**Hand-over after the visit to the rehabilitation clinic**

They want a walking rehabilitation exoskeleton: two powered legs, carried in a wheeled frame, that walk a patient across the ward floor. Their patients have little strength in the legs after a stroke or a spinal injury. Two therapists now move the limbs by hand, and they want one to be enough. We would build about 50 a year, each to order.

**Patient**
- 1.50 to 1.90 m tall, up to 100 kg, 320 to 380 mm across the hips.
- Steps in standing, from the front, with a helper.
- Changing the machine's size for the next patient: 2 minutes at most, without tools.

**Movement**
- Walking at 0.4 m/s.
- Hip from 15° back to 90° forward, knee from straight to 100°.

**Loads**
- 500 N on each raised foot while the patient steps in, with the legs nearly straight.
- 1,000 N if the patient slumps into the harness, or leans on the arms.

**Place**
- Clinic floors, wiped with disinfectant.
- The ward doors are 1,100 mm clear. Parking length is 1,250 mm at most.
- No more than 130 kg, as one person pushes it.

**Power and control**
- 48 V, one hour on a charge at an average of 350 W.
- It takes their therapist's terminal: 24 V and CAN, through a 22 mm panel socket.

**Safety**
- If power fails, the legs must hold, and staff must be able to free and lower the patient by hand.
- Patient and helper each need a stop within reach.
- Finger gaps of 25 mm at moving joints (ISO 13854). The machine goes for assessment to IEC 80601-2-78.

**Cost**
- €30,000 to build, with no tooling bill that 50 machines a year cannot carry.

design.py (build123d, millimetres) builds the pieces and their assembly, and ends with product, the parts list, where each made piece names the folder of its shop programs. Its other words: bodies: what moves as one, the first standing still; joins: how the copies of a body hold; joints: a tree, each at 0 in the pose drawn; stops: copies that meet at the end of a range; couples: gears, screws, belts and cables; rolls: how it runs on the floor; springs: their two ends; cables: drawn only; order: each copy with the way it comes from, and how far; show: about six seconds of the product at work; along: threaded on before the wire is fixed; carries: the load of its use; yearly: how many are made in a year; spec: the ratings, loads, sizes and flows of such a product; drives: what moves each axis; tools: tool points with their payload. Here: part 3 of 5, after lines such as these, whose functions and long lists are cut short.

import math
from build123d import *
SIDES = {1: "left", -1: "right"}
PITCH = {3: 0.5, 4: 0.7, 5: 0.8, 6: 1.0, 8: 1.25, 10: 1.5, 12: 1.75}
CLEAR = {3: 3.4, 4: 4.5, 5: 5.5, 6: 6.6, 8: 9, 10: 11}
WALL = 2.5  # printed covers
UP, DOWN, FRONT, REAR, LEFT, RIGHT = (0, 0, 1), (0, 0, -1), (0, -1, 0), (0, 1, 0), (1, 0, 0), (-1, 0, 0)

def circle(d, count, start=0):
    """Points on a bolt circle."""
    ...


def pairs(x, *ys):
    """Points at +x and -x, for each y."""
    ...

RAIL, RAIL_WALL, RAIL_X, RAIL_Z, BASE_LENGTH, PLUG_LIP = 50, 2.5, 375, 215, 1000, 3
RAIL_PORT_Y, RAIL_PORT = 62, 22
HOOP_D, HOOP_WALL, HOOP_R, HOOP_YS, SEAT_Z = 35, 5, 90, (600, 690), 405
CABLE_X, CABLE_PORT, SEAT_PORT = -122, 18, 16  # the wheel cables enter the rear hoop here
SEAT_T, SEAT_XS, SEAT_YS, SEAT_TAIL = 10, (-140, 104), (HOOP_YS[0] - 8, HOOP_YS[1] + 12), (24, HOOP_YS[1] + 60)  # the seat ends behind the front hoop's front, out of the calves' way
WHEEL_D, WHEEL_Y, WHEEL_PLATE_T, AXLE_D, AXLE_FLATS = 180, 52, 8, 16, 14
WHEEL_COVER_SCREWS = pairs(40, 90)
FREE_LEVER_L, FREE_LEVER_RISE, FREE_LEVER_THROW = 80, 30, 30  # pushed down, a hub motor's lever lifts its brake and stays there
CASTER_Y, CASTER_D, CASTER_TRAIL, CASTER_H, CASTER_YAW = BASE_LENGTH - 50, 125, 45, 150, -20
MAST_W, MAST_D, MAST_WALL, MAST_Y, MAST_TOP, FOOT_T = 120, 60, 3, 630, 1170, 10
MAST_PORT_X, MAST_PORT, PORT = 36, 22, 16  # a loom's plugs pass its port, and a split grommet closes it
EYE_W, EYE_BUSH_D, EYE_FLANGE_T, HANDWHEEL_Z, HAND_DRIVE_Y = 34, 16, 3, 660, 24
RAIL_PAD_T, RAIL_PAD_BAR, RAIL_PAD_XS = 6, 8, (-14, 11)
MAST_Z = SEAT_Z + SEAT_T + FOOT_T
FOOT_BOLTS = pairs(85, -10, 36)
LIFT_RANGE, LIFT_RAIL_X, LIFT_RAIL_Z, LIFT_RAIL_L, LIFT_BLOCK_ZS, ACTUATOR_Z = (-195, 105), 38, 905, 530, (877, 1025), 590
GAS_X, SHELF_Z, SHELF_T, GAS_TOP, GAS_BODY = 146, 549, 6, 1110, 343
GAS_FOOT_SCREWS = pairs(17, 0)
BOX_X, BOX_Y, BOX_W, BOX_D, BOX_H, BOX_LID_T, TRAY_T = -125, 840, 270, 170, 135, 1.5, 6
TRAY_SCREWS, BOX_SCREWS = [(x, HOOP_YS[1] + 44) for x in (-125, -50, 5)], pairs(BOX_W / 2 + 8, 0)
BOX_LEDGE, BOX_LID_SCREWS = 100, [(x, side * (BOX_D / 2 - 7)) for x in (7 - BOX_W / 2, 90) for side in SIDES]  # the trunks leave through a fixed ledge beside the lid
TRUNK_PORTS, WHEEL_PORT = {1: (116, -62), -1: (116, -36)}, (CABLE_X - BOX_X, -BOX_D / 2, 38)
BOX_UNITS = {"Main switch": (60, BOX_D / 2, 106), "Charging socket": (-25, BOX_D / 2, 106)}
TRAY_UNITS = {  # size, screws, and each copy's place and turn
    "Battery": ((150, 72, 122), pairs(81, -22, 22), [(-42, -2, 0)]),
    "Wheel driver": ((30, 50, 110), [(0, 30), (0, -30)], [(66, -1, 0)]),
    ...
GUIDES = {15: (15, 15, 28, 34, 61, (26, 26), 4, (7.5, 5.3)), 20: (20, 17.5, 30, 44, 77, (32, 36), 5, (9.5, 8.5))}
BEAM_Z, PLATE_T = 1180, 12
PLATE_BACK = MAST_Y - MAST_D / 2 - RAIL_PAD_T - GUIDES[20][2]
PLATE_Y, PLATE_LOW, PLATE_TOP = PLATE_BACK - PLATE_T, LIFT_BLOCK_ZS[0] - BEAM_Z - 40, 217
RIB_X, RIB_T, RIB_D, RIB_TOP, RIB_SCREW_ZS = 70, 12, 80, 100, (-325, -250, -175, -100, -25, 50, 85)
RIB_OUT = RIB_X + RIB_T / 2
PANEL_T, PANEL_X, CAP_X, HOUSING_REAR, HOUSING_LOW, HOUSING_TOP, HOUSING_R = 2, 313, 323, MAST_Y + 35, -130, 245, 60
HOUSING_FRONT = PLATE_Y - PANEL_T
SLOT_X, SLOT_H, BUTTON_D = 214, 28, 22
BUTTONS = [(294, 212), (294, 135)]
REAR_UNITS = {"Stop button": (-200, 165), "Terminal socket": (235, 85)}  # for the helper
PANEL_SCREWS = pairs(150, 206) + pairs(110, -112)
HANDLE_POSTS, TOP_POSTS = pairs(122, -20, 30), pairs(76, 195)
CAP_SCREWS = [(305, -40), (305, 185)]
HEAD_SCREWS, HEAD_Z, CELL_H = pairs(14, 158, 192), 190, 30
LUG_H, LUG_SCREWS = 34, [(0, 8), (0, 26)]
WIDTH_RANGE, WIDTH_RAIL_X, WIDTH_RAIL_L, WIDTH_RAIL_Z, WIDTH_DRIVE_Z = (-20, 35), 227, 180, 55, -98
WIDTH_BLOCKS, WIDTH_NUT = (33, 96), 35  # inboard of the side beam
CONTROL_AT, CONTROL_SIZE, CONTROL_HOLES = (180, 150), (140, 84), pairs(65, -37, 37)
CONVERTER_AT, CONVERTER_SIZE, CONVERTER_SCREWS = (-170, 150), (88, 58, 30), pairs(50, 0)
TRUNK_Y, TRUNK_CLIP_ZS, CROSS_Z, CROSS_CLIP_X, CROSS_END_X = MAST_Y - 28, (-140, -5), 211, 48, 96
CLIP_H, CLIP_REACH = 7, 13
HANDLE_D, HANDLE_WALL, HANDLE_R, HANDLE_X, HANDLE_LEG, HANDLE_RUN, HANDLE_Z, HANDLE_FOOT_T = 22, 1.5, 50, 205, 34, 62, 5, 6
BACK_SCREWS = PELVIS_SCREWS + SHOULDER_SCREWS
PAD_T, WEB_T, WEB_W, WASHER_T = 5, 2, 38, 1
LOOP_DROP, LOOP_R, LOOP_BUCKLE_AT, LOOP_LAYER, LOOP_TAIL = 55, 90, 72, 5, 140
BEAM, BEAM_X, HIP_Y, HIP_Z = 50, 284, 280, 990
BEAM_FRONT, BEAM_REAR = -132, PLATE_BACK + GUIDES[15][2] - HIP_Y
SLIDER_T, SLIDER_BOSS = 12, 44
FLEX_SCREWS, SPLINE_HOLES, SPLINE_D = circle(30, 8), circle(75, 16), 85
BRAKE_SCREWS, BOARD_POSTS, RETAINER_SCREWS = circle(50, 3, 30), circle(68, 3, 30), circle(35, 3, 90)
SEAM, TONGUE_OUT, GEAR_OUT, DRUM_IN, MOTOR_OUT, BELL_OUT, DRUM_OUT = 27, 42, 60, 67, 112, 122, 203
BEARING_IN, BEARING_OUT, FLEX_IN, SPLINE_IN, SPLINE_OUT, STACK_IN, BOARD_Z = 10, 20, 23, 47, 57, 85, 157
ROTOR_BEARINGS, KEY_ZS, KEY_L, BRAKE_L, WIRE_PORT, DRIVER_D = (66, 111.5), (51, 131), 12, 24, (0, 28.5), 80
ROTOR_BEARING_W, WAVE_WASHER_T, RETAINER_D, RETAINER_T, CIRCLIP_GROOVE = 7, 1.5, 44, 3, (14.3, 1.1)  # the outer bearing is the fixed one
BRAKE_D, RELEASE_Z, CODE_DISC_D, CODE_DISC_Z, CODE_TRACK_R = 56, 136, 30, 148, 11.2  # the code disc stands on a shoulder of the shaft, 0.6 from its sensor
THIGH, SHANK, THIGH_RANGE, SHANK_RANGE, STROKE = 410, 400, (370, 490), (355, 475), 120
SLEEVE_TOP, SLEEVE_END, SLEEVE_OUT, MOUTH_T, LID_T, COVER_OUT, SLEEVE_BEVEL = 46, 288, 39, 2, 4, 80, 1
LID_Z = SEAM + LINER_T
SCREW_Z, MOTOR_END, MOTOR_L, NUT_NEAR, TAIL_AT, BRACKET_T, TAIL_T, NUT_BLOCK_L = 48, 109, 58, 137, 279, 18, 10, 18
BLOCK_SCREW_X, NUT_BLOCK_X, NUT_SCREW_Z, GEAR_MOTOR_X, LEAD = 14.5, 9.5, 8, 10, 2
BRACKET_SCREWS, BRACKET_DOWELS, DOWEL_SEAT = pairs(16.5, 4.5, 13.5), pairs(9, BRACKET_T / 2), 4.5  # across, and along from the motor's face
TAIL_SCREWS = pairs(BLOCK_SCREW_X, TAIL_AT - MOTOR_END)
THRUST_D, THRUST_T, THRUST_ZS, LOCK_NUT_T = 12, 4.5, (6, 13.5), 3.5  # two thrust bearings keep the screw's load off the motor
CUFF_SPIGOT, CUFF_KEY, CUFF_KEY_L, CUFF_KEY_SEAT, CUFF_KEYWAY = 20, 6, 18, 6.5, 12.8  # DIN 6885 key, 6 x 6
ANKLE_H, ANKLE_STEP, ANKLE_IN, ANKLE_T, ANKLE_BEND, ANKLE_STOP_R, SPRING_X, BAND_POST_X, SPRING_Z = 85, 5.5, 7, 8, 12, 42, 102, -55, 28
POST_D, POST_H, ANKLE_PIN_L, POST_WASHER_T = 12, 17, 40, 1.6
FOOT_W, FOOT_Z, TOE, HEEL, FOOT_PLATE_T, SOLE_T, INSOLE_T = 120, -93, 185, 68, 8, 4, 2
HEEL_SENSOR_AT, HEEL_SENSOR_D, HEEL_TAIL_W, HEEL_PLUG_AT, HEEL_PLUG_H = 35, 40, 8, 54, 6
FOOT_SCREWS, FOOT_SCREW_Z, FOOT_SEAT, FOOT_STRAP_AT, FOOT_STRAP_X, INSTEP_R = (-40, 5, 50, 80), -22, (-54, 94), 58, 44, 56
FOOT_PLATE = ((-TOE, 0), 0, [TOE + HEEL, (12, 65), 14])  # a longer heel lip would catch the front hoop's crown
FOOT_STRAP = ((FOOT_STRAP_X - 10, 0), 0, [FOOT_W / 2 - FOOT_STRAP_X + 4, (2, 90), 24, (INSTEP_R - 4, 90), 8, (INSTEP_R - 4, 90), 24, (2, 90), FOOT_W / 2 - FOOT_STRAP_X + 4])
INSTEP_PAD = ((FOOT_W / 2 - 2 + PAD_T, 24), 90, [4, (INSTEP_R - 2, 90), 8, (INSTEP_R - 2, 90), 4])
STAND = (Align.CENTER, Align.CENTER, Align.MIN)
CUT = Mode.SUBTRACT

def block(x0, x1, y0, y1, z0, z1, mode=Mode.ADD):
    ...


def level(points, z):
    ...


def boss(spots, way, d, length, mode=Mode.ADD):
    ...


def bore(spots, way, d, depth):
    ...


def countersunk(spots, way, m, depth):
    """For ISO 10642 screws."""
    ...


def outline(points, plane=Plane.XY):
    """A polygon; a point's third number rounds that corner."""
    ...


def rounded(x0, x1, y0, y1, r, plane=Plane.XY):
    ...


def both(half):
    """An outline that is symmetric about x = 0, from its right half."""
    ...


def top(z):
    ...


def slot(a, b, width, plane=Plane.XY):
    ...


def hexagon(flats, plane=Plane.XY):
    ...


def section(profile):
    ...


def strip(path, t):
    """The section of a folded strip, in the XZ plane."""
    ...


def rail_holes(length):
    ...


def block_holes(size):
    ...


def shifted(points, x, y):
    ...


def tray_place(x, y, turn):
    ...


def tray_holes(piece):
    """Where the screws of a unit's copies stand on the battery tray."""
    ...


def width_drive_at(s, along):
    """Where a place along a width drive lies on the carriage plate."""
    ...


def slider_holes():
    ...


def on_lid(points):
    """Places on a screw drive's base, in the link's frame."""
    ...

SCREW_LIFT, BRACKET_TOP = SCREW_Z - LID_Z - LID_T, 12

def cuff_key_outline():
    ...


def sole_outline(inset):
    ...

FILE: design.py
def make_foot_plate_left():
    """x runs to the rear from the ankle, y inward."""
    with BuildPart() as p:
        half, lug, (rear, front) = FOOT_W / 2, FOOT_Z - ANKLE_IN + ANKLE_BEND - 3, (-ahead for ahead in FOOT_SEAT)
        extrude(strip(FOOT_PLATE, FOOT_PLATE_T), 120, both=True)
        shape = [(-TOE, -half, 36), (front - 36, -half, 20), (front - 4, lug, 8), (rear + 4, lug, 5), (HEEL - 3, -half, 14), (HEEL - 3, -40, 2), (120, -40), (120, 40), (HEEL - 3, 40, 2), (HEEL - 3, half, 14), (-TOE, half, 36)]
        extrude(outline(shape), 60, mode=Mode.INTERSECT)
        countersunk([(-ahead, FOOT_Z - FOOT_SCREW_Z, 0) for ahead in FOOT_SCREWS], UP, 8, FOOT_PLATE_T)
        bore([(-FOOT_STRAP_AT, s * FOOT_STRAP_X, 0) for s in SIDES], UP, 5, FOOT_PLATE_T)
    return p.part


def make_foot_plate_right():
    with BuildPart() as p:
        add(make_foot_plate_left().mirror(Plane.XZ))
    return p.part


def make_sole():
    with BuildPart() as p:
        extrude(sole_outline(0), SOLE_T)
    return p.part


def make_insole():
    with BuildPart() as p:
        extrude(sole_outline(3), INSOLE_T)
        for s in SIDES:
            block(-FOOT_STRAP_AT - 14, -FOOT_STRAP_AT + 14, s * (FOOT_STRAP_X - 11), s * FOOT_W, 0, INSOLE_T, CUT)
        bore([(HEEL_SENSOR_AT, 0, 0)], UP, HEEL_SENSOR_D + 2, INSOLE_T)  # the heel sensor's seat, and a channel for its tail
        block(HEEL_SENSOR_AT - HEEL_TAIL_W / 2 - 1, HEEL_SENSOR_AT + HEEL_TAIL_W / 2 + 1, -FOOT_W, 0, 0, INSOLE_T, CUT)
    return p.part


def make_foot_strap():
    with BuildPart() as p:
        extrude(strip(FOOT_STRAP, WEB_T), 12.5, both=True)
        bore(level(pairs(FOOT_STRAP_X, 0), 0), UP, CLEAR[5], WEB_T)
    return p.part


def make_instep_pad():
    with BuildPart() as p:
        extrude(strip(INSTEP_PAD, PAD_T), 48, both=True)
    return p.part


# ---------------------------------------------------------------- bought parts
HEADS = {  # diameter and height of the head, by thread
    "Cap screw": ("ISO4762", {3: (5.5, 3), 4: (7, 4), 5: (8.5, 5), 6: (10, 6), 8: (13, 8), 10: (16, 10)}),
    "Button screw": ("ISO7380", {3: (5.7, 1.65), 4: (7.6, 2.2), 5: (9.5, 2.75), 6: (10.5, 3.3), 8: (14, 4.4)}),
    "Flat screw": ("ISO10642", {3: (6.72, 1.86), 4: (8.96, 2.48), 6: (13.44, 3.72), 8: (17.92, 4.96)}),
    "Set screw": ("ISO4026", {8: (8, 0)}),
}


def make_screw(kind, m, length):
    d, h = HEADS[kind][1][m]
    r, tip = m / 2, min(0.12 * m, 0.6)
    head = {
        "Cap screw": [(r, 0), (d / 2, 0), (d / 2, 0.9 * h), (0.45 * d, h), (0, h)],
        "Button screw": [(r, 0), (d / 2, 0), (d / 2, 0.15 * h), (0.455 * d, 0.4 * h), (0.2 * d, h), (0, h)],
        "Flat screw": [(r, -h), (d / 2, 0), (0, 0)],
        "Set screw": [(r, 0), (0, 0)],
    }[kind]
    face = head[-1][1]
    with BuildPart() as p:
        revolve(section([(0, -length), (r - tip, -length), (r, tip - length), *head]), Axis.Z)
        extrude(hexagon(m * (0.8 if kind == "Cap screw" else 0.55), top(face)), -0.45 * m, mode=CUT)
    return p.part


def make_ring(outer, inner, z0, z1):
    with BuildPart() as p:
        boss([(0, 0, z0)], UP, outer, z1 - z0)
        if inner:
            bore([(0, 0, z0)], UP, inner, z1 - z0)
    return p.part


def make_round(profile):
    with BuildPart() as p:
        revolve(section(profile), Axis.Z)
    return p.part


def ball_track(r):
    """Where the two rings of a 6902 bearing meet."""
    return [(r, 0), (r, 2), (r + 1.5, 3.5), (r, 5), (r, 7)]


def make_nut(m, flats, height):
    with BuildPart() as p:
        extrude(hexagon(flats), height)
        bore([(0, 0, 0)], UP, m, height)
    return p.part


def make_lock_nut():
    with BuildPart() as p:
        extrude(hexagon(16), 8.4)
        revolve(section([(0, 8.4), (7.5, 8.4), (6.4, 11.4), (0, 11.4)]), Axis.Z)
        bore([(0, 0, 0)], UP, 10, 11.4)
    return p.part


def make_pin(d, length):
    """A dowel pin in the middle of its m6 tolerance."""
    r, tip = (d + 0.008) / 2, d / 10
    return make_round([(0, 0), (r - tip, 0), (r, tip), (r, length - tip), (r - tip, length), (0, length)])


def make_standoff(m, length):
    with BuildPart() as p:
        extrude(hexagon(1.5 * m + 1), length)
        boss([(0, 0, 0)], DOWN, m, 2 * m)
        bore([(0, 0, length)], DOWN, m, 2 * m + 1)
    return p.part


def make_grommet(cable, hole=PORT, wall=WALL):
    r, inside = hole / 2, cable / 2 + 0.1
    return make_round([(inside, 1.5), (r + 1.5, 1.5), (r + 2, 0), (r, 0), (r, -wall), (r + 1.2, -wall), (r, -wall - 1.5), (inside, -wall - 1.5)])


def make_cable_clip(cable, high=CLIP_H, reach=CLIP_REACH):
    """The cable runs along y, beside the screw."""
    with BuildPart() as p:
        block(-5, reach, -5, 5, 0, 1)
        boss([(reach, -5, high)], REAR, 2 * high, 10)
        bore([(reach, -5, high)], REAR, cable + 0.4, 10)
        bore([(0, 0, 0)], UP, CLEAR[4], 1)
    return p.part


def make_tie_mount():
    with BuildPart() as p:
        block(-5, 5, -4, 4, -8, 0)
        block(-5, 5, -2, 2, -7, -5.5, CUT)
        bore([(0, 0, 0)], DOWN, 3, 4.5)
    return p.part


def make_ankle_pin():
    with BuildPart() as p:
        add(make_pin(POST_D, ANKLE_PIN_L))
        bore([(0, 0, ANKLE_PIN_L)], DOWN, 6, 12)
    return p.part


def make_tube_plug():
    with BuildPart() as p:
        half = RAIL / 2
        extrude(rounded(-half, half, -half, half, 4), PLUG_LIP)
        fillet(p.faces().sort_by(Axis.Z)[-1].edges(), 1.5)
        half -= RAIL_WALL
        extrude(rounded(-half, half, -half, half, 4 - RAIL_WALL), -14)
        extrude(rounded(2 - half, half - 2, 2 - half, half - 2, 1), -14, mode=CUT)
    return p.part


def make_hole_plug():
    with BuildPart() as p:
        r = RAIL_PORT / 2
        revolve(section([(r - 1.1, -9), (r - 0.5, -9), (r + 0.4, -RAIL_WALL - 0.4), (r + 0.4, -RAIL_WALL), (r - 0.1, -RAIL_WALL), (r - 0.1, 0), (r + 2, 0), (r + 1, 1.5), (0, 1.5), (0, 0), (r - 1.1, 0)]), Axis.Z)
        with PolarLocations(0, 3, angular_range=180):
            Box(2 * RAIL_PORT, 2, 9, align=(Align.CENTER, Align.CENTER, Align.MAX), mode=CUT)
    return p.part


def make_hub_axle():
    with BuildPart() as p:
        boss([(0, 0, 0)], UP, AXLE_D, 17)
        block(-AXLE_FLATS / 2, AXLE_FLATS / 2, -9, 9, 0, 17, Mode.INTERSECT)
        boss([(0, 0, 0)], DOWN, 28, 4)
        boss([(0, 0, 0)], DOWN, 20, 40)
    return p.part


def make_freewheel_lever():
    """It turns on the axle's collar; x runs along it."""
    with BuildPart() as p:
        boss([(0, 0, -1)], DOWN, 40, 2.5)
        extrude(slot((0, 0), (FREE_LEVER_L, 0), 14, top(-1)), -2.5)
        boss([(FREE_LEVER_L, 0, -1)], UP, 12, 14)
        bore([(0, 0, 0)], DOWN, 28.1, 4)
    return p.part


def make_caster_stem():
    with BuildPart() as p:
        extrude(hexagon(24), -11)
        boss([(0, 0, 0)], UP, 12, 25)
        boss([(0, 0, 0)], DOWN, 14, 55)
    return p.part


CASTER_AXLE = (0, -CASTER_TRAIL, CASTER_D / 2 - CASTER_H)

def make_caster_fork():
    with BuildPart() as p:
        _, y, z = CASTER_AXLE
        boss([(-16, y, z)], LEFT, 100, 32)
        boss([(0, 0, -11.1)], DOWN, 34, 70)
        extrude(outline([(0, -18), (y - 8, -20, 40), (y - 52, z + 28), (y - 40, z + 20), (0, z)], Plane.YZ), 16.5, both=True)
        extrude(outline([(y - 40, z + 12), (y - 86, z + 4), (y - 86, z), (y - 40, z + 2)], Plane.YZ), 15, both=True)  # brake pedal
        bore([(0, 0, 0)], DOWN, 14.1, 55.1)
        bore([(-20, y, z)], LEFT, 12.1, 40)
    return p.part


def make_caster_wheels():
    r = CASTER_D / 2
    half = [(6, 17.2), (r, 17.2, 6), (r, 42, 8), (r - 11, 42), (r - 11, 39), (0, 39)]
    return make_round([(c[0], -c[1], *c[2:]) for c in half[::-1]] + half)


def make_guide_rail(size, length):
    w, h, *_, m, counterbore = GUIDES[size]
    with BuildPart() as p:
        extrude(outline(both([(w / 2, 0), (w / 2, 0.35 * h), (w / 2 - 2, 0.5 * h), (w / 2, 0.7 * h), (w / 2, h)]), Plane.XZ), length / 2, both=True)
        bore([(0, at, h) for at in rail_holes(length)], DOWN, CLEAR[m], h)
        bore([(0, at, h) for at in rail_holes(length)], DOWN, *counterbore)
    return p.part


def make_guide_block(size):
    w, h, high, wide, long, _, m, _ = GUIDES[size]
    with BuildPart() as p:
        block(-wide / 2, wide / 2, -long / 2, long / 2, 4.5, high)
        extrude(outline(both([(w / 2 + 0.05, 0), (w / 2 + 0.05, 0.35 * h), (w / 2 - 1.95, 0.5 * h), (w / 2 + 0.05, 0.7 * h), (w / 2 + 0.05, h + 0.05)]), Plane.XZ), long, both=True, mode=CUT)
        bore(level(block_holes(size), high), DOWN, m, m + 1)
    return p.part


ROD_TOP, HAND_DRIVE = BEAM_Z + HEAD_Z - CELL_H, (0, HAND_DRIVE_Y, HANDWHEEL_Z - ACTUATOR_Z)


def make_lift_actuator():
    with BuildPart() as p:
        boss([(0, 0, 16)], UP, 45, 520)
        block(-14, 14, -EYE_W / 2, EYE_W / 2, -14, 16)
        bore([(0, -EYE_W / 2, 0)], REAR, 10.1, EYE_W)
        boss([HAND_DRIVE], FRONT, 16, 6)
        bore([HAND_DRIVE], FRONT, 8, 12)
        bore([(0, 0, 536)], DOWN, 30.1, 360)
    return p.part


def make_eye_bush():
    r, inside = EYE_BUSH_D / 2, (EYE_W - MAST_D) / 2
    return make_round([(5.05, inside), (r, inside), (r, 0), (r + 3, 0), (r + 3, EYE_FLANGE_T), (5.05, EYE_FLANGE_T)])


def make_handwheel():
    with BuildPart() as p:
        revolve(section([(0, -10), (4, -10), (4, 0), (6, 0), (6, 24), (12, 24), (12, 32), (40, 32, 4), (40, 46, 4), (30, 46), (28, 38), (0, 38)]), Axis.Z)
        bore(level(circle(90, 8), 32), UP, 18, 14)
    return p.part


def make_gas_rod():
    with BuildPart() as p:
        extrude(slot((-12, 0), (12, 0), 24), 7)
        boss([(0, 0, 0)], UP, 23, 12)
        boss([(0, 0, 0)], UP, 14, 342)
        bore(level(GAS_FOOT_SCREWS, 0), UP, CLEAR[5], 7)
    return p.part


def make_eared_unit(size, screws):
    """A boxed electrical unit with mounting ears 3 thick."""
    x, y, z = size
    with BuildPart() as p:
        extrude(rounded(-x / 2, x / 2, -y / 2, y / 2, 3), z)
        for a, b in screws:
            block(0 if abs(a) > x / 2 else a - 6, a + math.copysign(5, a) if abs(a) > x / 2 else a + 6, 0 if abs(b) > y / 2 else b - 6, b + math.copysign(5, b) if abs(b) > y / 2 else b + 6, 0, 3)
        bore(level(screws, 0), UP, CLEAR[4], 3)
    return p.part


def panel_button(head):
    """A 22 mm panel unit with its face at z = 0."""
    return make_round([(0, -30), (BUTTON_D / 2, -30), (BUTTON_D / 2, 0), *head])


def make_flexspline():
    with BuildPart() as p:
        revolve(section([(10, FLEX_IN), (20, FLEX_IN), (20, FLEX_IN + 1), (31.75, FLEX_IN + 1, 2), (31.75, SPLINE_OUT), (31.05, SPLINE_OUT), (31.05, FLEX_IN + 1.7, 1.3), (20.5, FLEX_IN + 1.7), (20.5, FLEX_IN + 3), (10, FLEX_IN + 3)]), Axis.Z)
        bore(level(FLEX_SCREWS, FLEX_IN), UP, CLEAR[6], 3)
    return p.part


def make_circular_spline():
    with BuildPart() as p:
        add(make_ring(SPLINE_D, 63.7, SPLINE_IN, SPLINE_OUT))
        bore(level(SPLINE_HOLES, SPLINE_IN), UP, CLEAR[4], SPLINE_OUT - SPLINE_IN)
    return p.part


def make_keyed(profile):
    with BuildPart() as p:
        revolve(section(profile), Axis.Z)
        block(0, 7.8, -2, 2, 0, DRUM_OUT, CUT)
    return p.part


def make_key():
    with BuildPart() as p:
        extrude(slot((0, 2 - KEY_L / 2), (0, KEY_L / 2 - 2), 4, Plane.YZ.offset(3.5)), 4)
    return p.part


def make_circlip():
    with BuildPart() as p:
        add(make_ring(18.7, CIRCLIP_GROOVE[0], 0, 1))
        block(0, 10, -1, 1, 0, 1, CUT)
    return p.part


def make_cuff_key():
    with BuildPart() as p:
        extrude(cuff_key_outline(), CUFF_KEY)
    return p.part


def make_brake():
    with BuildPart() as p:
        add(make_ring(BRAKE_D, 24.4, BELL_OUT, BELL_OUT + BRAKE_L))
        for s in SIDES:  # the release yoke takes its lever on either side
            bore([(s * BRAKE_D / 2, 0, RELEASE_Z)], (-s, 0, 0), 5, 10)
        bore(level(BRAKE_SCREWS, BELL_OUT), UP, CLEAR[3], BRAKE_L)
    return p.part


def make_length_motor():
    with BuildPart() as p:
        boss([(0, 0, 0)], DOWN, 25, MOTOR_L)
        boss([(0, 0, 0)], UP, THRUST_D, 2)
        bore([(0, 0, 2)], DOWN, 5.1, 13)  # the screw's splined end floats in the hollow output
        bore(level(pairs(GEAR_MOTOR_X, 0), 0), DOWN, 3, 6)
    return p.part


def make_lead_screw():
    end = TAIL_AT - MOTOR_END
    return make_round([(0, -10), (2.5, -10), (2.5, 2.3), (3, 2.3), (3, BRACKET_T), (4, BRACKET_T), (4, end - TAIL_T / 2 - 0.5), (2.5, end - TAIL_T / 2 - 0.5), (2.5, end + TAIL_T / 2), (0, end + TAIL_T / 2)])


def make_lead_nut():
    with BuildPart() as p:
        revolve(section([(4.05, -11.5), (5.1, -11.5), (5.1, 0), (11, 0), (11, 3.5), (4.05, 3.5)]), Axis.Z)
        bore([(0, s * NUT_SCREW_Z, 0) for s in SIDES], UP, CLEAR[3], 3.5)
    return p.part


def make_buckle():
    with BuildPart() as p:
        extrude(rounded(-31, 31, -24, 24, 5), 4)
        extrude(outline(both([(6, -25, 2), (13, -18, 2), (13, 18, 2), (6, 25, 2)])), 8)
        for x in (-25, -18, 18, 25):
            extrude(slot((x, -18), (x, 18), 3.5), 4, mode=CUT)
        boss(level(pairs(5, -16, 16), 8), UP, 5, 1)
    return p.part


def make_buckle_tab():
    """The webbing that is looped round the buckle's two bars."""
    with BuildPart() as p:
        block(-30, 30, -17.5, 17.5, -WEB_T, 0)
        for s in SIDES:
            block(s * 17, s * 26, -17.5, 17.5, 0, 4 + WEB_T)
            block(s * 19, s * 24, -17.5, 17.5, 0, 4, CUT)
    return p.part


def make_chest_buckle():
    """The strap runs through it along x."""
    with BuildPart() as p:
        extrude(rounded(-22, 22, -16, 16, 5, top(-2)), 9)
        block(-22, 22, -12.5, 12.5, 0, WEB_T, CUT)
        for s in SIDES:
            extrude(slot((-5, s * 16), (5, s * 16), 5, top(-2)), 9, mode=CUT)
        block(10, 10.6, -16, 16, 6, 7, CUT)
    return p.part


def make_loop_tab():
    """The socket's webbing, which is sewn on the side strap."""
    with BuildPart() as p:
        block(-85, -14, -WEB_W / 2, WEB_W / 2, WEB_T, 2 * WEB_T)
    return p.part


def make_loop_socket():
    with BuildPart() as p:
        extrude(rounded(-34, 0, -24, 24, 4, top(-2)), 8)
        add(make_loop_tab(), mode=CUT)
        block(-11, 0, -12, 12, 0, 4, CUT)
        for s in SIDES:  # the two release catches
            extrude(slot((-11, s * 24), (-6, s * 24), 6, top(-1)), 6)
    return p.part


def make_loop_adjuster():
    """Its tongue latches in the socket; the shoulder strap runs through it along x."""
    with BuildPart() as p:
        extrude(rounded(0, 30, -24, 24, 4, top(-LOOP_LAYER - 2)), LOOP_LAYER + 8)
        block(-11, 0, -12, 12, 0, 4)
        block(0, 30, -WEB_W / 2, WEB_W / 2, -LOOP_LAYER, WEB_T - LOOP_LAYER, CUT)
        for x in (12, 22):
            extrude(slot((x, -17), (x, 17), 5), 8, both=True, mode=CUT)
    return p.part


def make_wing_screw():
    with BuildPart() as p:
        boss([(0, 0, 0)], DOWN, 6, 16)
        boss([(0, 0, 0)], UP, 17, 16)
        extrude(outline(both([(6, 10), (22, 20, 4), (22, 42, 6), (4, 28)]), Plane.XZ), 2, both=True)
    return p.part


def make_heel_sensor():
    """Its flat tail runs along x to a plug beside the shoe."""
    with BuildPart() as p:
        Cylinder(HEEL_SENSOR_D / 2, INSOLE_T, align=STAND)
        block(0, HEEL_PLUG_AT, -HEEL_TAIL_W / 2, HEEL_TAIL_W / 2, 0, 0.5)
        block(HEEL_PLUG_AT - 3, HEEL_PLUG_AT + 3, -HEEL_TAIL_W / 2, HEEL_TAIL_W / 2, 0, HEEL_PLUG_H)
    return p.part


def female(m, spots, way, depth, pitch=None):
    """Tapped holes of a bought unit."""
    return [{"male": False, "d": m, "pitch": pitch or PITCH[m], "from": list(spot), "to": list(Vector(spot) + Vector(way) * depth)} for spot in spots]


def male(m, start, end, pitch=None):
    return [{"male": True, "d": m, "pitch": pitch or PITCH[m], "from": [0, 0, start], "to": [0, 0, end]}]


def unit(name, finish, material, grams, threads=None):
    return {"bought": name, "finish": finish, "material": material, "grams": grams, **({"threads": threads} if threads else {})}


HUB_MOTOR = "hub servo motor 180 x 50, 48 V 150 W 7 Nm with encoder and spring-applied brake 12 Nm with latching hand release and its switch, single shaft"
CASTER = "twin-wheel swivel caster 125 mm 120 kg with brake, M12 stem"
ACTUATOR = "in-line linear actuator 24 V 5 A 3000 N 300 mm stroke, self-locking, with safety nut, end switches, potentiometer and hand drive"
GAS_SPRING = "gas spring 14/28, 310 mm stroke, 300 N, flange foot"
REDUCER = "strain wave reducer component set, size 25, 100:1, 67 Nm rated, 157 Nm peak"
MOTOR = "frameless brushless motor 68 x 24, 48 V 220 W 3000 rpm, 0.7 Nm rated, 2.1 Nm peak"
CROSS_ROLLER = "crossed roller bearing RB4510, 45 x 70 x 10"
ANKLE_ROLLER = "sealed crossed roller bearing RB3010, 30 x 55 x 10, 170 Nm static"
BRAKE = "spring-applied brake 48 V 7 W 2.2 Nm, 56 x 24, with hand release"
SCREW_DRIVE = "gear motor 25 mm 12 V 8 W 60 rpm 0.9 Nm with multi-turn absolute encoder, and lead screw Tr8x2 with machined ends and flange nut"
WIDTH_GUIDE = "profile rail guide HGH15CA, rail 180 long with two blocks"
BUCKLE = "quick-release buckle for 38 mm webbing, on a sew-on tab"
LOOP_BUCKLE = "adjustable quick-release harness buckle for 38 mm webbing, 9 kN, on a sew-on tab"
BOUGHT = {
    "Tube plug": unit("ribbed plug for 50 x 50 x 2.5 tube", "white plastic", "HDPE", 14),
    "Hole plug": {**unit("snap-in blanking plug for a 22 mm hole", "black plastic", "HDPE", 2), "flexible": True},
    "Mast grommet": unit("split grommet for a 6 mm cable, 22 mm hole, 4 mm wall", "black rubber", "rubber EPDM", 3),
    "Rail grommet": unit("open grommet for a 22 mm hole, 2.5 mm wall", "black rubber", "rubber EPDM", 2),
    **{f"Grommet {cable}": unit(f"split grommet for a {cable} mm cable, 16 mm hole, 2.5 mm wall", "#8d8b88 rubber", "rubber EPDM", 1) for cable in (12, 10, 3)},
    "Cable bush": unit("push-in cable bush for a 16 mm hole, 14 long", "black rubber", "rubber EPDM", 2),
    **{f"Cable clip {cable}": unit(f"P-clip for a {cable} mm cable, M4", "black plastic", "PA66", 2) for cable in (12, 8)},
    "Heel lead clip": unit("P-clip for a 2.5 mm cable, M4", "black plastic", "PA66", 0.4),
    "Tie mount": unit("cable tie mount, M3", "white plastic", "PA66", 1, female(3, [(0, 0, 0)], DOWN, 4.5)),
    "Washer": {"bought": "ISO7089 M5"},
    "Strap washer": unit("large washer ISO 7093 M5, 5.3 x 15 x 1", "stainless steel", "stainless steel", 1.2),
    "Post washer": unit("large washer ISO 7093 M6, 6.4 x 18 x 1.6", "stainless steel", "stainless steel", 2.8),
    "Hub axle": unit(HUB_MOTOR, "steel", "steel", 130, male(16, WHEEL_PLATE_T, 17, 2)),
    "Wheel hub": unit(HUB_MOTOR, "aluminium", "aluminium", 300),
    "Freewheel lever": unit(HUB_MOTOR, "#c0281e paint", "steel", 25),
    "Tyre": unit(HUB_MOTOR, "black rubber", "rubber", 2750),
    "Axle nut": {"bought": "ISO4035 M16"},
    "Caster stem": unit(CASTER, "zinc steel", "steel", 130, male(12, 0, 25)),
    "Caster fork": unit(CASTER, "white plastic", "PA6", 380),
    "Caster wheels": unit(CASTER, "#45474a plastic", "TPU", 560),
    "Caster cap": unit(CASTER, "#e4e1da plastic", "PA6", 20),
    "Lift rail": unit("profile rail guide HGH20CA, rail 530 long with two blocks", "steel", "steel", 1170),
    "Lift block": unit("profile rail guide HGH20CA, rail 530 long with two blocks", "steel", "steel", 300, female(5, level(block_holes(20), 30), DOWN, 6)),
    "Width rail": unit(WIDTH_GUIDE, "steel", "steel", 260),
    "Width block": unit(WIDTH_GUIDE, "steel", "steel", 180, female(4, level(block_holes(15), 28), DOWN, 5)),
    "Lift actuator": unit(ACTUATOR, "aluminium", "aluminium", 2300, female(8, [HAND_DRIVE], FRONT, 12)),
    "Lift rod": unit(ACTUATOR, "stainless steel", "stainless steel", 900, male(12, 0, 10)),
    "Actuator nut": {"bought": "ISO7040 M10"},
    "Eye bush": unit("flanged bush ISO 2795, 10 x 16 x 16", "bronze", "sintered bronze", 17),
    "Lowering wheel": unit("safety handwheel 80 mm, push to engage, M8 stem", "#c0281e plastic", "PA6", 110, male(8, -10, 0)),
    "Load cell": unit("in-line load cell 5 kN, 40 x 30, 5 V", "stainless steel", "stainless steel", 240, female(12, [(0, 0, 0)], UP, 12) + female(10, [(0, 0, CELL_H)], DOWN, 15)),
    "Gas spring rod": unit(GAS_SPRING, "chrome", "steel", 420),
    "Gas spring tube": unit(GAS_SPRING, "black paint", "steel", 400, female(8, [(0, 0, 0)], DOWN, 13)),
    "Battery": unit("cased lithium-ion pack 48 V 10 Ah 40 A, 80 A peak, with protection board, thermistor, and keyed plugs for load (XT60) and charge (XT30)", "#27457a plastic", "plastic", 2700),
    "Wheel driver": unit("two-channel hub servo driver 48 V 15 A with brake outputs, CAN", "black paint", "aluminium", 380),
    "Converter": unit("DC converter 48 V to 24 V 10 A", "aluminium", "aluminium", 320),
    "Contactor": unit("DC contactor 48 V 80 A, 24 V coil, with mirror contact", "black plastic", "plastic", 190),
    "Precharge module": unit("precharge module for a 48 V bus: 6.8 ohm 50 W behind its own 24 V relay, with a contactor output that closes within 3 V", "aluminium", "aluminium", 80),
    "Charge fuse": unit("fuse holder with a 5 A 58 V fuse and a 10 A 100 V blocking diode", "black plastic", "plastic", 30),
    "Fuse block": unit("fuse and terminal block 58 V 80 A, with three 15 A time-lag fuses and one of 7.5 A", "black plastic", "plastic", 120),
    "Brake chopper": unit("brake chopper with resistor for a 48 V bus, clamps at 56 V, 30 A peak", "aluminium", "aluminium", 160),
    "Main switch": unit("main switch with circuit breaker 40 A 60 V DC, 22 mm", "black plastic", "plastic", 35, male(22, -10, 0, 1)),
    "Charging socket": unit("charging socket 54.6 V 3 A with cap, 22 mm", "black plastic", "plastic", 20, male(22, -10, 0, 1)),
    "Lift button": unit("push button 22 mm 24 V 3 A, yellow mushroom", "#e2c00c plastic", "plastic", 30, male(22, -10, 0, 1)),
    "Stop button": unit("emergency stop button 22 mm 24 V 3 A, break contact", "#c0281e plastic", "plastic", 45, male(22, -10, 0, 1)),
    "Terminal socket": unit("panel socket 22 mm for the therapist's terminal, 24 V and CAN, with cap", "black plastic", "plastic", 20, male(22, -10, 0, 1)),
    "Button nut": unit("ring nut M22 x 1", "black plastic", "plastic", 2, female(22, [(0, 0, 0)], UP, 5, 1)),
    "Grip button": unit("latching stop button 24 V 3 A for a 17 mm bore", "#b8242c plastic", "plastic", 18),
    "Grip": unit("handle grip 22 x 32 x 123, open ends", "#2b2b2d rubber", "rubber", 60),
    "Handle wrap": unit("foam grip tape, wound", "#222224 rubber", "foam", 30),
    "Board standoff": unit("hex standoff M3 x 35, male-female", "brass", "brass", 7, male(3, -6, 0) + female(3, [(0, 0, BOARD_Z - BELL_OUT)], DOWN, 7)),
    "Control standoff": unit("hex standoff M3 x 10, male-female", "brass", "brass", 2, male(3, -6, 0) + female(3, [(0, 0, 10)], DOWN, 7)),
    "Insert": {"bought": "INSERT M4x6"},
    "Output seal": unit("shaft seal G 50 x 58 x 4", "black rubber", "rubber NBR", 5),
    "Output bearing inner": unit(CROSS_ROLLER, "steel", "steel", 70),
    "Output bearing outer": unit(CROSS_ROLLER, "steel", "steel", 80),
    "Ankle bearing inner": unit(ANKLE_ROLLER, "steel", "steel", 50),
    "Ankle bearing outer": unit(ANKLE_ROLLER, "steel", "steel", 70),
    "Flexspline": unit(REDUCER, "steel", "steel", 70),
    "Circular spline": unit(REDUCER, "steel", "steel", 175),
    "Wave generator": unit(REDUCER, "steel", "steel", 175),
    "Stator": unit(MOTOR, "copper", "steel", 240),
    "Rotor": unit(MOTOR, "steel", "steel", 110),
    "Rotor bearing inner": {"bought": "BEARING 6902"},
    "Rotor bearing outer": {"bought": "BEARING 6902"},
    "Wave washer": unit("wave spring washer for a 28 mm bearing, 3 free, 1.5 fitted, 40 N", "steel", "spring steel", 1),
    "Circlip": {**unit("circlip DIN 471, 15 x 1", "blackened steel", "spring steel", 0.7), "flexible": True},
    "Rod bush": unit("plain bearing 3 x 5 x 4", "bronze", "sintered bronze", 0.4),
    "Key": unit("parallel key DIN 6885 A 4 x 4 x 12", "steel", "steel", 1.4),
    "Cuff key": unit("parallel key DIN 6885 A 6 x 6 x 18", "stainless steel", "stainless steel", 4.7),
    "Brake": unit(BRAKE, "blackened steel", "steel", 300, [hole for s in SIDES for hole in female(5, [(s * BRAKE_D / 2, 0, RELEASE_Z)], (-s, 0, 0), 10)]),
    "Release lever": unit("screw-in release lever M5 with knob, for the brake", "#c0281e plastic", "steel", 10, male(5, -8, 0)),
    "Brake hub": unit(BRAKE, "steel", "steel", 40),
    "Ring magnet": unit("axial nonius code disc 30 mm, 32 and 31 pole pairs on a steel hub with a 10 mm bore, for iC-MU", "dark grey plastic", "steel", 15),
    "Output magnet": unit("encoder magnet 4 x 2, diametric", "chrome", "neodymium", 0.2),
    "Stop pin": unit("hardened dowel pin ISO 8734, 8 m6 x 14", "steel", "hardened steel 100Cr6", 5.4),
    "Ankle pin": unit("hardened dowel pin ISO 8735, 12 m6 x 40, tapped M6", "steel", "hardened steel 100Cr6", 33, female(6, [(0, 0, ANKLE_PIN_L)], DOWN, 12)),
    "Bracket dowel": unit("hardened dowel pin ISO 8734, 4 m6 x 8", "steel", "hardened steel 100Cr6", 0.8),
    "Tongue dowel": unit("hardened dowel pin ISO 8734, 6 m6 x 20", "steel", "hardened steel 100Cr6", 4.4),
    "Hub dowel": unit("hardened dowel pin ISO 8734, 5 m6 x 12", "steel", "hardened steel 100Cr6", 1.8),
    "Length motor": unit(SCREW_DRIVE, "steel", "steel", 110, female(3, level(pairs(GEAR_MOTOR_X, 0), 0), DOWN, 6)),
    "Lead screw": unit(SCREW_DRIVE, "stainless steel", "stainless steel", 60, male(6, 2.3, THRUST_ZS[0] + 1, 0.5)),
    "Screw lock nut": unit("slotted round lock nut M6 x 0.5", "steel", "steel", 2, female(6, [(0, 0, 0)], UP, LOCK_NUT_T, 0.5)),
    "Thrust bearing": unit("thrust ball bearing F6-12M, 6 x 12 x 4.5, 2.2 kN static", "steel", "hardened steel 100Cr6", 2),
    "Lead nut": unit(SCREW_DRIVE, "brass", "brass", 12),
    "Buckle": unit(BUCKLE, "#3a3b3f paint", "aluminium", 50),
    "Buckle tab": unit(BUCKLE, "#1f2026 cloth", "fabric", 5),
    "Loop socket": unit(LOOP_BUCKLE, "#3a3b3f paint", "aluminium", 30),
    "Loop tab": unit(LOOP_BUCKLE, "#1f2026 cloth", "fabric", 5),
    "Loop adjuster": unit(LOOP_BUCKLE, "#3a3b3f paint", "aluminium", 32),
    "Chest buckle": unit("side-release buckle for 25 mm webbing", "black plastic", "acetal", 9),
    "Wing screw": unit("wing screw M6 x 16 with collar", "stainless steel", "stainless steel", 35, male(6, -16, 0)),
    "Heel sensor": unit("film force sensor 40 mm, 5 V, with flat tail and plug", "black plastic", "PET", 2),
}

WHITE, STEEL_WHITE, ALLOY, CLOTH = "#ecebe6 paint", "#e9e8e3 paint", "aluminium", "#1f2026 cloth"
S235, A6061, A5052, A2 = "mild steel S235", "aluminium 6061-T6", "aluminium 5052-H32", "stainless steel 304"
MADE = {
    (S235, STEEL_WHITE): ["Base rail", "Wheel plate", "Caster boss", "Mast", "Rail pad", "Mast foot", "Spring shelf", "Shelf gusset", "Push handle", "Handle foot", "Grip stem left", "Grip stem right"],
    ("structural steel S355", STEEL_WHITE): ["Riser hoop", "Seat plate"],
    ("PA12", WHITE): ["Wheel cover", "Battery box", "End cap left", "End cap right", "Arm shell left", "Arm shell right", "Arm nose", "Drum cover left", "Drum cover right", "Hip cover left", "Hip cover right", "Drum lid", "Link cover left", "Link cover right"],
    (A6061, ALLOY): ["Carriage plate", "Carriage rib", "Lift head", "Spring lug", "Panel post", "Back spacer", "Back post", "Slider left", "Slider right", "Side beam", "Hip hanger", "Bearing ring", "Knee ring left", "Knee ring right", "Gear housing", "Knee housing", "Motor housing", "End bell", "Thigh sleeve left", "Thigh sleeve right", "Shank sleeve left", "Shank sleeve right", "Link lid", "Thigh bar", "Shank bar", "Motor bracket", "Nut block", "Cuff post", "Ankle retainer"],
    (A5052, WHITE): ["Front panel", "Rear panel", "Battery lid"],
    (A5052, ALLOY): ["Battery tray", "Pad board", "Head cap", "Thigh bar cover", "Shank bar cover", "Foot plate left", "Foot plate right"],
    (A5052, "#232428 aluminium"): ["Back plate", "Pelvic plate", "Belt clamp", "Thigh band", "Strap clamp"],
    (A2, "stainless steel"): ["Mouth plate", "Calf band", "Cuff plate", "Cuff washer", "Ankle bracket left", "Ankle bracket right", "Ankle cap", "Clamp disc", "Bearing retainer"],
    ("stainless steel 303", "stainless steel"): ["Cuff rod", "Ankle pivot", "Ankle spacer", "Spring post"],
    ("steel C45", "steel"): ["Output hub", "Rotor shaft"],
    ("brass C360", "brass"): ["Encoder rod"],
    ("acetal (POM)", "black plastic"): ["Liner", "Tail block"],
    ("fabric", CLOTH): ["Back cover", "Waist belt", "Belt flap", "Groin strap", "Shoulder pad", "Shoulder strap", "Side strap", "Chest strap", "Thigh pad", "Clamp pad", "Calf pad", "Band sleeve", "Sleeve strip", "Lumbar pad", "Instep pad", "Ankle pad", "Foot strap"],
    ("fabric", "#34343a cloth"): ["Thigh strap", "Calf strap", "Strap tail"],
    ("foam", "grey foam"): ["Pad foam", "Back foam"],
    ("leather", "#2a2a2e leather"): ["Pad cover"],
    ("rubber", "black rubber"): ["Sole", "Insole"],
    ("spring steel", "steel"): ["Ankle spring"],
    ("FR4", "green plastic"): ["Driver board", "Control board"],
}


# ---------------------------------------------------------------- places, bodies, joins and order of assembly
PLACES, BODIES, JOINS = {}, {"frame": []}, []
JOINTS, COUPLES, DRIVES, STOPS, SPRINGS, CABLES, WHEELS, TOOLS = [], [], [], [], [], [], [], []
HERE = Location()


def seat(origin, z_dir=UP, x_dir=None):
    return Plane(origin=origin, x_dir=x_dir, z_dir=z_dir).location


def point(frame, *at):
    return [round(v, 3) for v in (frame * Pos(*at)).position]


def aim(frame, way):
    return [round(v, 5) for v in (frame * Pos(*way)).position - frame.position]


def join(how, first, *others):
    JOINS.extend([first, other, how] for other in others)


class Stage:
    """One bench of the assembly: what is put on there, in order."""

    def __init__(self, name=None, frame=HERE, body="frame"):
        self.name, self.frame, self.body, self.steps = name, frame, body, []

    def on(self, frame=None, body=None):
        """The same bench, with places counted in another frame or on another body."""
        view = Stage(self.name, frame or self.frame, body or self.body)
        view.steps = self.steps
        return view

    def copy(self, piece, place=HERE, body=None):
        PLACES.setdefault(piece, []).append(self.frame * place)
        name = f"{piece}-{len(PLACES[piece])}"
        BODIES.setdefault(body or self.body, []).append(name)
        return name

    def step(self, names, way=None, travel=60, **more):
        self.steps.append({"put": list(names), **({"from": aim(self.frame, way), "travel": travel} if way else {}), **more})

    def put(self, piece, place=HERE, way=None, travel=60, body=None, **more):
        name = self.copy(piece, place, body)
        self.step([name], way, travel, **more)
        return name

    def put_all(self, piece, spots, way, travel=20):
        names = [self.copy(piece, seat(spot, way)) for spot in spots]
        self.step(names, way, travel)
        return names

    def screws(self, kind, m, length, spots, way):
        """Screws whose heads bear at the spots and look the given way; those in metal threads go in with medium threadlocker."""
        return self.put_all(f"{kind} M{m}x{length}", spots, way, length + 12)

    def washered(self, kind, length, spots, way, washer="Washer", m=5, t=WASHER_T):
        """Screws, each on a washer."""
        self.put_all(washer, spots, way)
        self.screws(kind, m, length, [tuple(Vector(spot) + Vector(way) * t) for spot in spots], way)

    def clip(self, piece, spot, way, toward, length=10):
        """A cable clip, screwed on at the spot; its cable lies toward that side."""
        self.put(piece, seat(spot, way, toward), way, 20)
        self.screws("Button screw", 4, length, [tuple(Vector(spot) + Vector(way))], way)

    def dowels(self, piece, holder, spots, way):
        """Pins whose inner ends stand at the spots."""
        join("press", holder, *self.put_all(piece, spots, way, 30))

    def inserts(self, cover, spots, way):
        """Heat-set inserts in a printed cover."""
        for name in self.put_all("Insert", spots, way, 10):
            join("press", name, cover)  # melted in with a hot tip

    def take(self, other, way=None, travel=60, last=None):
        """What was built on another bench; last: the way and length of a final move onto pins or a spigot."""
        self.steps.append({"group": other.name, "steps": other.steps})
        if last:
            self.step(["@" + other.name], path=[[v * length for v in aim(self.frame, along)] for along, length in (last, (way, travel))])
        else:
            self.step(["@" + other.name], way, travel)


def hinge(name, on, moves, frame, way=UP, **more):
    JOINTS.append({"name": name, "type": "hinge", "on": on, "moves": moves, "at": point(frame, 0, 0, 0), "axis": aim(frame, way), **more})


def slide(name, on, moves, frame, way, span):
    JOINTS.append({"name": name, "type": "slide", "on": on, "moves": moves, "at": point(frame, 0, 0, 0), "axis": aim(frame, way), "range": list(span)})


def outboard(s, x, y, z, lean=0):
    """A frame with z pointing outward on that side and y up, leaning so that -y swings forward."""
    return Pos(s * x, y, z) * Rot(-lean, 0, 0) * seat((0, 0, 0), (s, 0, 0), (0, s, 0))


def panel_unit(bench, piece, spot, way, wall):
    bench.put(piece, seat(spot, way), way, 40)
    back = [-v for v in way]
    bench.put("Button nut", seat(Vector(spot) + Vector(back) * wall, back), back, 35)


def weld_base():
    bench = Stage("base weldment")
    plate = bench.put("Seat plate", Pos(0, MAST_Y, SEAT_Z))
    hoops = [bench.put("Riser hoop", Pos(0, y, RAIL_Z + RAIL / 2), DOWN) for y in HOOP_YS]
    join("weld", plate, *hoops)  # MIG, in a jig
    rails = {}
    for s in SIDES:
        rails[s] = bench.put("Base rail", Pos(s * RAIL_X, 0, RAIL_Z), DOWN)
        lug = bench.put("Caster boss", Pos(s * RAIL_X, CASTER_Y, CASTER_H), DOWN)
        cheek = bench.put("Wheel plate", outboard(s, RAIL_X + RAIL / 2, WHEEL_Y, WHEEL_D / 2), (s, 0, 0))
        join("weld", rails[s], *hoops, lug, cheek)
    return bench, rails


def fit_wheels(line, s, rail):
    side = SIDES[s]
    for y, way in ((PLUG_LIP, FRONT), (BASE_LENGTH - PLUG_LIP, REAR)):
        join("press", line.put("Tube plug", seat((s * RAIL_X, y, RAIL_Z), way, LEFT), way), rail)
    join("snap", line.put("Hole plug", seat((s * (RAIL_X - RAIL / 2), RAIL_PORT_Y, RAIL_Z), (-s, 0, 0)), (-s, 0, 0)), rail)

    at = line.on(outboard(s, RAIL_X + RAIL / 2, WHEEL_Y, WHEEL_D / 2))
    wheel, release = f"{side} wheel", f"{side} brake release"
    at.put("Rail grommet", Pos(s * (RAIL_PORT_Y - WHEEL_Y), RAIL_Z - WHEEL_D / 2, 0), UP, 20)
    axle, hub, tyre = at.copy("Hub axle"), at.copy("Wheel hub", body=wheel), at.copy("Tyre", body=wheel)
    lever = at.copy("Freewheel lever", Rot(0, 0, 90 - s * (90 - FREE_LEVER_RISE)), release)
    at.step([axle, hub, tyre, lever], DOWN, 80)
    at.put("Axle nut", Pos(0, 0, WHEEL_PLATE_T), UP, 25)
    cover = Stage(f"{side} wheel cover", at.frame)
    cover.inserts(cover.put("Wheel cover"), level(WHEEL_COVER_SCREWS, WHEEL_PLATE_T), DOWN)
    at.take(cover, UP)
    at.screws("Button screw", 4, 14, level(WHEEL_COVER_SCREWS, 0), DOWN)
    hinge(wheel, "frame", wheel, at.frame, (0, 0, s))
    hinge(release, "frame", release, at.frame * Pos(0, 0, -2), (0, 0, -s), range=[0, FREE_LEVER_THROW], holds_by=[axle, lever])
    DRIVES.append({"joint": wheel, "by": [axle, hub], "rated": 7, "peak": 18, "speed": 375, "brake": True})
    WHEELS.append([wheel, tyre])

    at = line.on(Pos(s * RAIL_X, CASTER_Y, CASTER_H) * Rot(0, 0, CASTER_YAW))
    fork, twin, axle = f"{side} caster", f"{side} caster wheels", seat(CASTER_AXLE, LEFT)
    parts = [at.copy("Caster stem"), at.copy("Caster fork", body=fork), at.copy("Caster wheels", axle, twin)]
    parts += [at.copy("Caster cap", axle * Rot(turn, 0, 0), twin) for turn in (0, 180)]
    at.step(parts, DOWN, 40)
    hinge(fork, "frame", fork, at.frame)
    hinge(twin, fork, twin, at.frame * axle)
    WHEELS.append([twin, parts[2]])


def fit_mast(line):
    bench = Stage("mast weldment")
    foot = bench.put("Mast foot", Pos(0, MAST_Y, MAST_Z - FOOT_T))
    mast = bench.put("Mast", Pos(0, MAST_Y, MAST_Z), UP)
    join("weld", mast, foot)
    for s in SIDES:
        shelf = bench.put("Spring shelf", seat((s * GAS_X, MAST_Y, SHELF_Z + (SHELF_T if s < 0 else 0)), (0, 0, s), (s, 0, 0)), (s, 0, 0))  # turned over on the right
        gusset = bench.put("Shelf gusset", seat((s * MAST_W / 2, MAST_Y + s * (SHELF_T / 2) + 9, SHELF_Z), (0, -s, 0), (s, 0, 0)), (s, 0, 0))
        pad = bench.put("Rail pad", seat((s * LIFT_RAIL_X, MAST_Y - MAST_D / 2, LIFT_RAIL_Z), FRONT, (s, 0, 0)), FRONT)
        join("weld", mast, shelf, gusset, pad)
        join("weld", shelf, gusset)
    line.take(bench, UP)
    line.put_all("Cap screw M10x20", level(shifted(FOOT_BOLTS, 0, MAST_Y), MAST_Z), UP, 160)


def fit_battery(line):
    """The box is wired from above once its walls stand; the pack goes in last, on its plugs."""
    line.put("Cable bush", Pos(CABLE_X, HOOP_YS[1], SEAT_Z + SEAT_T), UP, 30)
    at = line.on(Pos(BOX_X, BOX_Y, SEAT_Z))
    at.put("Battery tray", Pos(0, 0, -TRAY_T), DOWN)
    line.washered("Cap screw", 16, level(TRAY_SCREWS, SEAT_Z - TRAY_T), DOWN, "Post washer", 6, POST_WASHER_T)

    def screw_down(piece):
        for place in TRAY_UNITS[piece][2]:
            at.put(piece, tray_place(*place), UP, BOX_H + 5)
        at.put_all("Cap screw M4x10", level(tray_holes(piece), 3), UP, 150)
    pack, *others = TRAY_UNITS
    for other in others:
        screw_down(other)
    box = Stage("battery box", at.frame)
    box.inserts(box.put("Battery box"), level(BOX_LID_SCREWS, BOX_H), UP)
    box.put_all("Grommet 12", level(TRUNK_PORTS.values(), BOX_H), UP)
    box.put_all("Grommet 12", [WHEEL_PORT], FRONT)
    for piece, spot in BOX_UNITS.items():
        panel_unit(box, piece, spot, REAR, WALL)
    at.take(box, UP, 140)
    at.screws("Button screw", 4, 10, level(BOX_SCREWS, 4), UP)
    screw_down(pack)
    at.put("Battery lid", Pos(0, 0, BOX_H), UP, 30)
    at.screws("Button screw", 4, 8, level(BOX_LID_SCREWS, BOX_H + BOX_LID_T), UP)


def rail_seat(size):
    """The height at which a profile rail's screws bear."""
    return GUIDES[size][1] - GUIDES[size][7][1]


def fit_lift(line):
    face = MAST_Y - MAST_D / 2
    at = line.on(Pos(0, MAST_Y, 0))
    actuator, rod = at.copy("Lift actuator", Pos(0, 0, ACTUATOR_Z)), at.copy("Lift rod", Pos(0, 0, ROD_TOP), "carriage")
    at.step([actuator, rod], UP, 620)
    for y, way in ((face, FRONT), (face + MAST_D, REAR)):  # they centre the actuator's eye once it is down the tube
        line.put_all("Eye bush", [(0, y, ACTUATOR_Z)], way)
    line.screws("Cap screw", 10, 80, [(0, face - EYE_FLANGE_T, ACTUATOR_Z)], FRONT)
    line.put("Actuator nut", seat((0, face + MAST_D + EYE_FLANGE_T, ACTUATOR_Z), REAR), REAR, 25)
    line.put("Mast grommet", seat((MAST_PORT_X, face + MAST_D, ACTUATOR_Z), REAR), REAR, 20)
    at.put("Lowering wheel", seat((0, HAND_DRIVE_Y, HANDWHEEL_Z), REAR), REAR, 25)  # pushed in and turned, it winds the lift down without power
    at.put("Load cell", Pos(0, 0, ROD_TOP), UP, 25, "carriage")
    for s in SIDES:
        guide = line.on(seat((s * LIFT_RAIL_X, face - RAIL_PAD_T, LIFT_RAIL_Z), FRONT, LEFT))
        guide.put("Lift rail", way=UP)
        guide.screws("Cap screw", 5, 18, [(0, y, rail_seat(20)) for y in rail_holes(LIFT_RAIL_L)], UP)
        for z in LIFT_BLOCK_ZS:
            guide.put("Lift block", Pos(0, z - LIFT_RAIL_Z, 0), REAR, MAST_TOP - z + 50, "carriage")
        spring = at.on(Pos(s * GAS_X, MAST_Y, SHELF_Z + SHELF_T))
        spring.step([spring.copy("Gas spring rod"), spring.copy("Gas spring tube", Pos(0, 0, GAS_TOP - SHELF_Z - SHELF_T), "carriage")], UP)
        spring.screws("Cap screw", 5, 12, level(GAS_FOOT_SCREWS, 7), UP)
    slide("lift", "frame", "carriage", seat((0, face, LIFT_RAIL_Z)), UP, LIFT_RANGE)
    DRIVES.append({"joint": "lift", "by": [actuator, rod], "rated": 3000, "peak": 3500, "speed": 12, "brake": True})  # a self-locking screw, no brake


def fit_screw_drive(bench, name, moving, along, bolt=30):
    """Gear motor, lead screw and nut, on the bench's base at the lid's height; the nut block stands at along."""
    def station(distance):
        return seat((0, -distance, SCREW_Z), FRONT, LEFT)
    spindle, nut_at = f"{name} screw", along - MOTOR_END
    drive = Stage(f"{name} drive", bench.frame * station(MOTOR_END), bench.body)
    drive.dowels("Bracket dowel", drive.put("Motor bracket"), [(x, DOWEL_SEAT - SCREW_LIFT, z) for x, z in BRACKET_DOWELS], FRONT)
    for z, way in zip(THRUST_ZS, (DOWN, UP)):
        drive.put("Thrust bearing", Pos(0, 0, z), way, 20)
    screw = drive.put("Lead screw", way=UP, travel=40, body=spindle)
    drive.put("Screw lock nut", Pos(0, 0, THRUST_ZS[0] - LOCK_NUT_T), DOWN, 25, spindle)
    motor = drive.put("Length motor", way=DOWN, travel=25)
    drive.screws("Cap screw", 3, 20, level(pairs(GEAR_MOTOR_X, 0), BRACKET_T - 3), UP)
    drive.put("Nut block", Pos(0, 0, nut_at), UP, 190 - nut_at, moving)
    nut = drive.put("Lead nut", Pos(0, 0, nut_at + NUT_BLOCK_L / 2), UP, 185 - nut_at, moving)
    drive.on(body=moving).screws("Cap screw", 3, 10, [(0, s * NUT_SCREW_Z, nut_at + NUT_BLOCK_L / 2 + 3.5) for s in SIDES], UP)
    drive.put("Tail block", Pos(0, 0, TAIL_AT - MOTOR_END), UP, 20)
    bench.take(drive, UP)
    bench.screws("Cap screw", 4, bolt, level(on_lid(BRACKET_SCREWS), SCREW_Z + BRACKET_TOP), UP)  # tightened to 1.4 Nm; the dowels take the thrust
    bench.screws("Cap screw", 3, 25, level(on_lid(TAIL_SCREWS), SCREW_Z + 7), UP)
    hinge(spindle, bench.body, spindle, drive.frame)
    COUPLES.append({"follows": spindle, "drive": name, "ratio": -360 / LEAD, "between": [screw, nut], "unit": True})
    DRIVES.append({"joint": name, "by": [motor, screw], "rated": 800, "peak": 1400, "speed": 2, "brake": True})  # a self-locking screw, no brake

def fit_carriage(line):
    plate = seat((0, PLATE_Y, BEAM_Z), REAR, RIGHT)
    bench = Stage("carriage", plate, "carriage")
    bench.put("Carriage plate")
    world = bench.on(HERE)
    world.put("Lift head", seat((0, PLATE_BACK, BEAM_Z + HEAD_Z), LEFT, REAR), REAR)
    bench.screws("Flat screw", 8, 30, level(HEAD_SCREWS, 0), DOWN)
    bench.put_all("Panel post", level(HANDLE_POSTS + TOP_POSTS, PLATE_T), UP)
    bench.screws("Flat screw", 6, 25, level(HANDLE_POSTS + TOP_POSTS, 0), DOWN)
    bench.put_all("Back post", level(BACK_SCREWS, 0), DOWN)
    bench.screws("Cap screw", 8, 30, level(BACK_SCREWS, PLATE_T), UP)
    for s, side in SIDES.items():
        arm = f"{side} arm"
        for z in (WIDTH_RAIL_Z, -WIDTH_RAIL_Z):
            guide = bench.on(seat((s * WIDTH_RAIL_X, PLATE_BACK, BEAM_Z + z), REAR, (0, 0, s)))
            guide.put("Width rail", way=UP)
            guide.screws("Cap screw", 4, 16, [(0, y, rail_seat(15)) for y in rail_holes(WIDTH_RAIL_L)], UP)
            for inboard in WIDTH_BLOCKS[::-1]:
                guide.put("Width block", Pos(0, BEAM_X - inboard - WIDTH_RAIL_X, 0), REAR, 80 + inboard, arm)
        base = bench.on(seat((width_drive_at(s, 0), PLATE_BACK - LID_Z - LID_T, BEAM_Z + WIDTH_DRIVE_Z), REAR, (0, 0, -s)))
        along = NUT_NEAR + STROKE - WIDTH_RANGE[1]
        fit_screw_drive(base, f"{side} width", arm, along, bolt=35)
        slider = bench.on(seat((s * BEAM_X, HIP_Y + BEAM_REAR, BEAM_Z), REAR, RIGHT), arm)
        slider.put(f"Slider {side}", way=UP)
        slider.screws("Cap screw", 4, 16, [(s * x, y, SLIDER_T) for x, y in slider_holes()], UP)
        base.on(body=arm).screws("Cap screw", 4, 45, level(pairs(NUT_BLOCK_X, -along), SEAM), DOWN)
        slide(f"{side} width", "carriage", arm, seat((s * BEAM_X, PLATE_BACK, BEAM_Z)), (s, 0, 0), WIDTH_RANGE)
    for s, side in SIDES.items():
        rib = Stage(f"{side} rib", HERE, "carriage")
        rib.put("Carriage rib", seat((s * RIB_X - RIB_T / 2, PLATE_BACK, BEAM_Z), LEFT, REAR))
        rib.put("Spring lug", seat((s * RIB_OUT, MAST_Y, GAS_TOP), UP, (s, 0, 0)), (s, 0, 0))
        rib.screws("Flat screw", 6, 25, [(s * (RIB_OUT - RIB_T), y, z) for y, z in shifted(LUG_SCREWS, MAST_Y, GAS_TOP)], (-s, 0, 0))
        for z in TRUNK_CLIP_ZS:
            rib.clip("Cable clip 12", (s * RIB_OUT, TRUNK_Y - CLIP_REACH, BEAM_Z + z), (s, 0, 0), REAR)
        world.take(rib, REAR)
        world.clip("Cable clip 8", (s * CROSS_CLIP_X, PLATE_BACK, BEAM_Z + CROSS_Z - CLIP_REACH), REAR, UP)
    bench.screws("Flat screw", 6, 30, level(pairs(RIB_X, *RIB_SCREW_ZS), 0), DOWN)
    converter = bench.on(plate * Pos(-CONVERTER_AT[0], CONVERTER_AT[1], PLATE_T))
    converter.put("Converter", way=UP)
    converter.screws("Cap screw", 4, 10, level(CONVERTER_SCREWS, 3), UP)
    board = bench.on(plate * Pos(-CONTROL_AT[0], CONTROL_AT[1], PLATE_T))
    board.put_all("Control standoff", level(CONTROL_HOLES, 0), UP)
    board.put("Control board", Pos(0, 0, 10), UP)
    board.screws("Button screw", 3, 6, level(CONTROL_HOLES, 11.6), UP)

    line = line.on(HERE, "carriage")
    line.take(bench, FRONT, 140)
    line.on(plate).washered("Cap screw", 18, [spot for s in SIDES for z in LIFT_BLOCK_ZS for spot in level(shifted(block_holes(20), s * LIFT_RAIL_X, z - BEAM_Z), 0)], DOWN)
    line.screws("Cap screw", 10, 30, [(0, MAST_Y, BEAM_Z + PLATE_TOP - 11)], UP)
    line.screws("Cap screw", 8, 45, level(pairs(GAS_X, MAST_Y), GAS_TOP + LUG_H), UP)
    panel = Stage("front panel", HERE, "carriage")
    panel.put("Front panel", seat((0, HOUSING_FRONT, BEAM_Z + HOUSING_LOW), REAR, UP))
    for x, z in BUTTONS:
        panel_unit(panel, "Lift button", (x, HOUSING_FRONT, BEAM_Z + z), FRONT, PANEL_T)
    line.take(panel, FRONT, 130)
    line.screws("Button screw", 4, 10, [(x, HOUSING_FRONT, BEAM_Z + z) for x, z in PANEL_SCREWS], FRONT)


def close_housing(line):
    line = line.on(HERE, "carriage")
    panel = Stage("rear panel", HERE, "carriage")
    panel.put("Rear panel", seat((0, HOUSING_REAR, BEAM_Z + HOUSING_TOP - PANEL_T), FRONT, DOWN))
    for piece, (x, z) in REAR_UNITS.items():
        panel_unit(panel, piece, (x, HOUSING_REAR, BEAM_Z + z), REAR, PANEL_T)
    line.take(panel, REAR, 130)
    line.screws("Button screw", 6, 12, [(x, HOUSING_REAR, BEAM_Z + z) for x, z in TOP_POSTS], REAR)
    bench = Stage("push handle", Pos(0, HOUSING_REAR, BEAM_Z + HANDLE_Z), "carriage")
    handle = bench.put("Push handle", Pos(0, HANDLE_FOOT_T, 0))
    for s in SIDES:
        join("weld", handle, bench.put("Handle foot", seat((s * HANDLE_X, 0, 0), REAR, (s, 0, 0)), FRONT))
    line.take(bench, REAR)
    line.screws("Button screw", 6, 20, [(x, HOUSING_REAR + HANDLE_FOOT_T, BEAM_Z + z) for x, z in HANDLE_POSTS], REAR)
    join("glue", line.put("Handle wrap", bench.frame * seat((0, HANDLE_FOOT_T + HANDLE_LEG + 3 * HANDLE_R, 0), LEFT), in_place="wound"), handle)
    for s, side in SIDES.items():
        cap = Stage(f"{side} end cap", HERE, "carriage")
        name = cap.put(f"End cap {side}", seat((s * PANEL_X, PLATE_Y, BEAM_Z), LEFT, REAR))
        cap.inserts(name, [(s * x, HOUSING_REAR - PANEL_T, BEAM_Z + z) for x, z in CAP_SCREWS], REAR)
        line.take(cap, (s, 0, 0))
        line.screws("Button screw", 4, 8, [(s * x, HOUSING_REAR, BEAM_Z + z) for x, z in CAP_SCREWS], REAR)
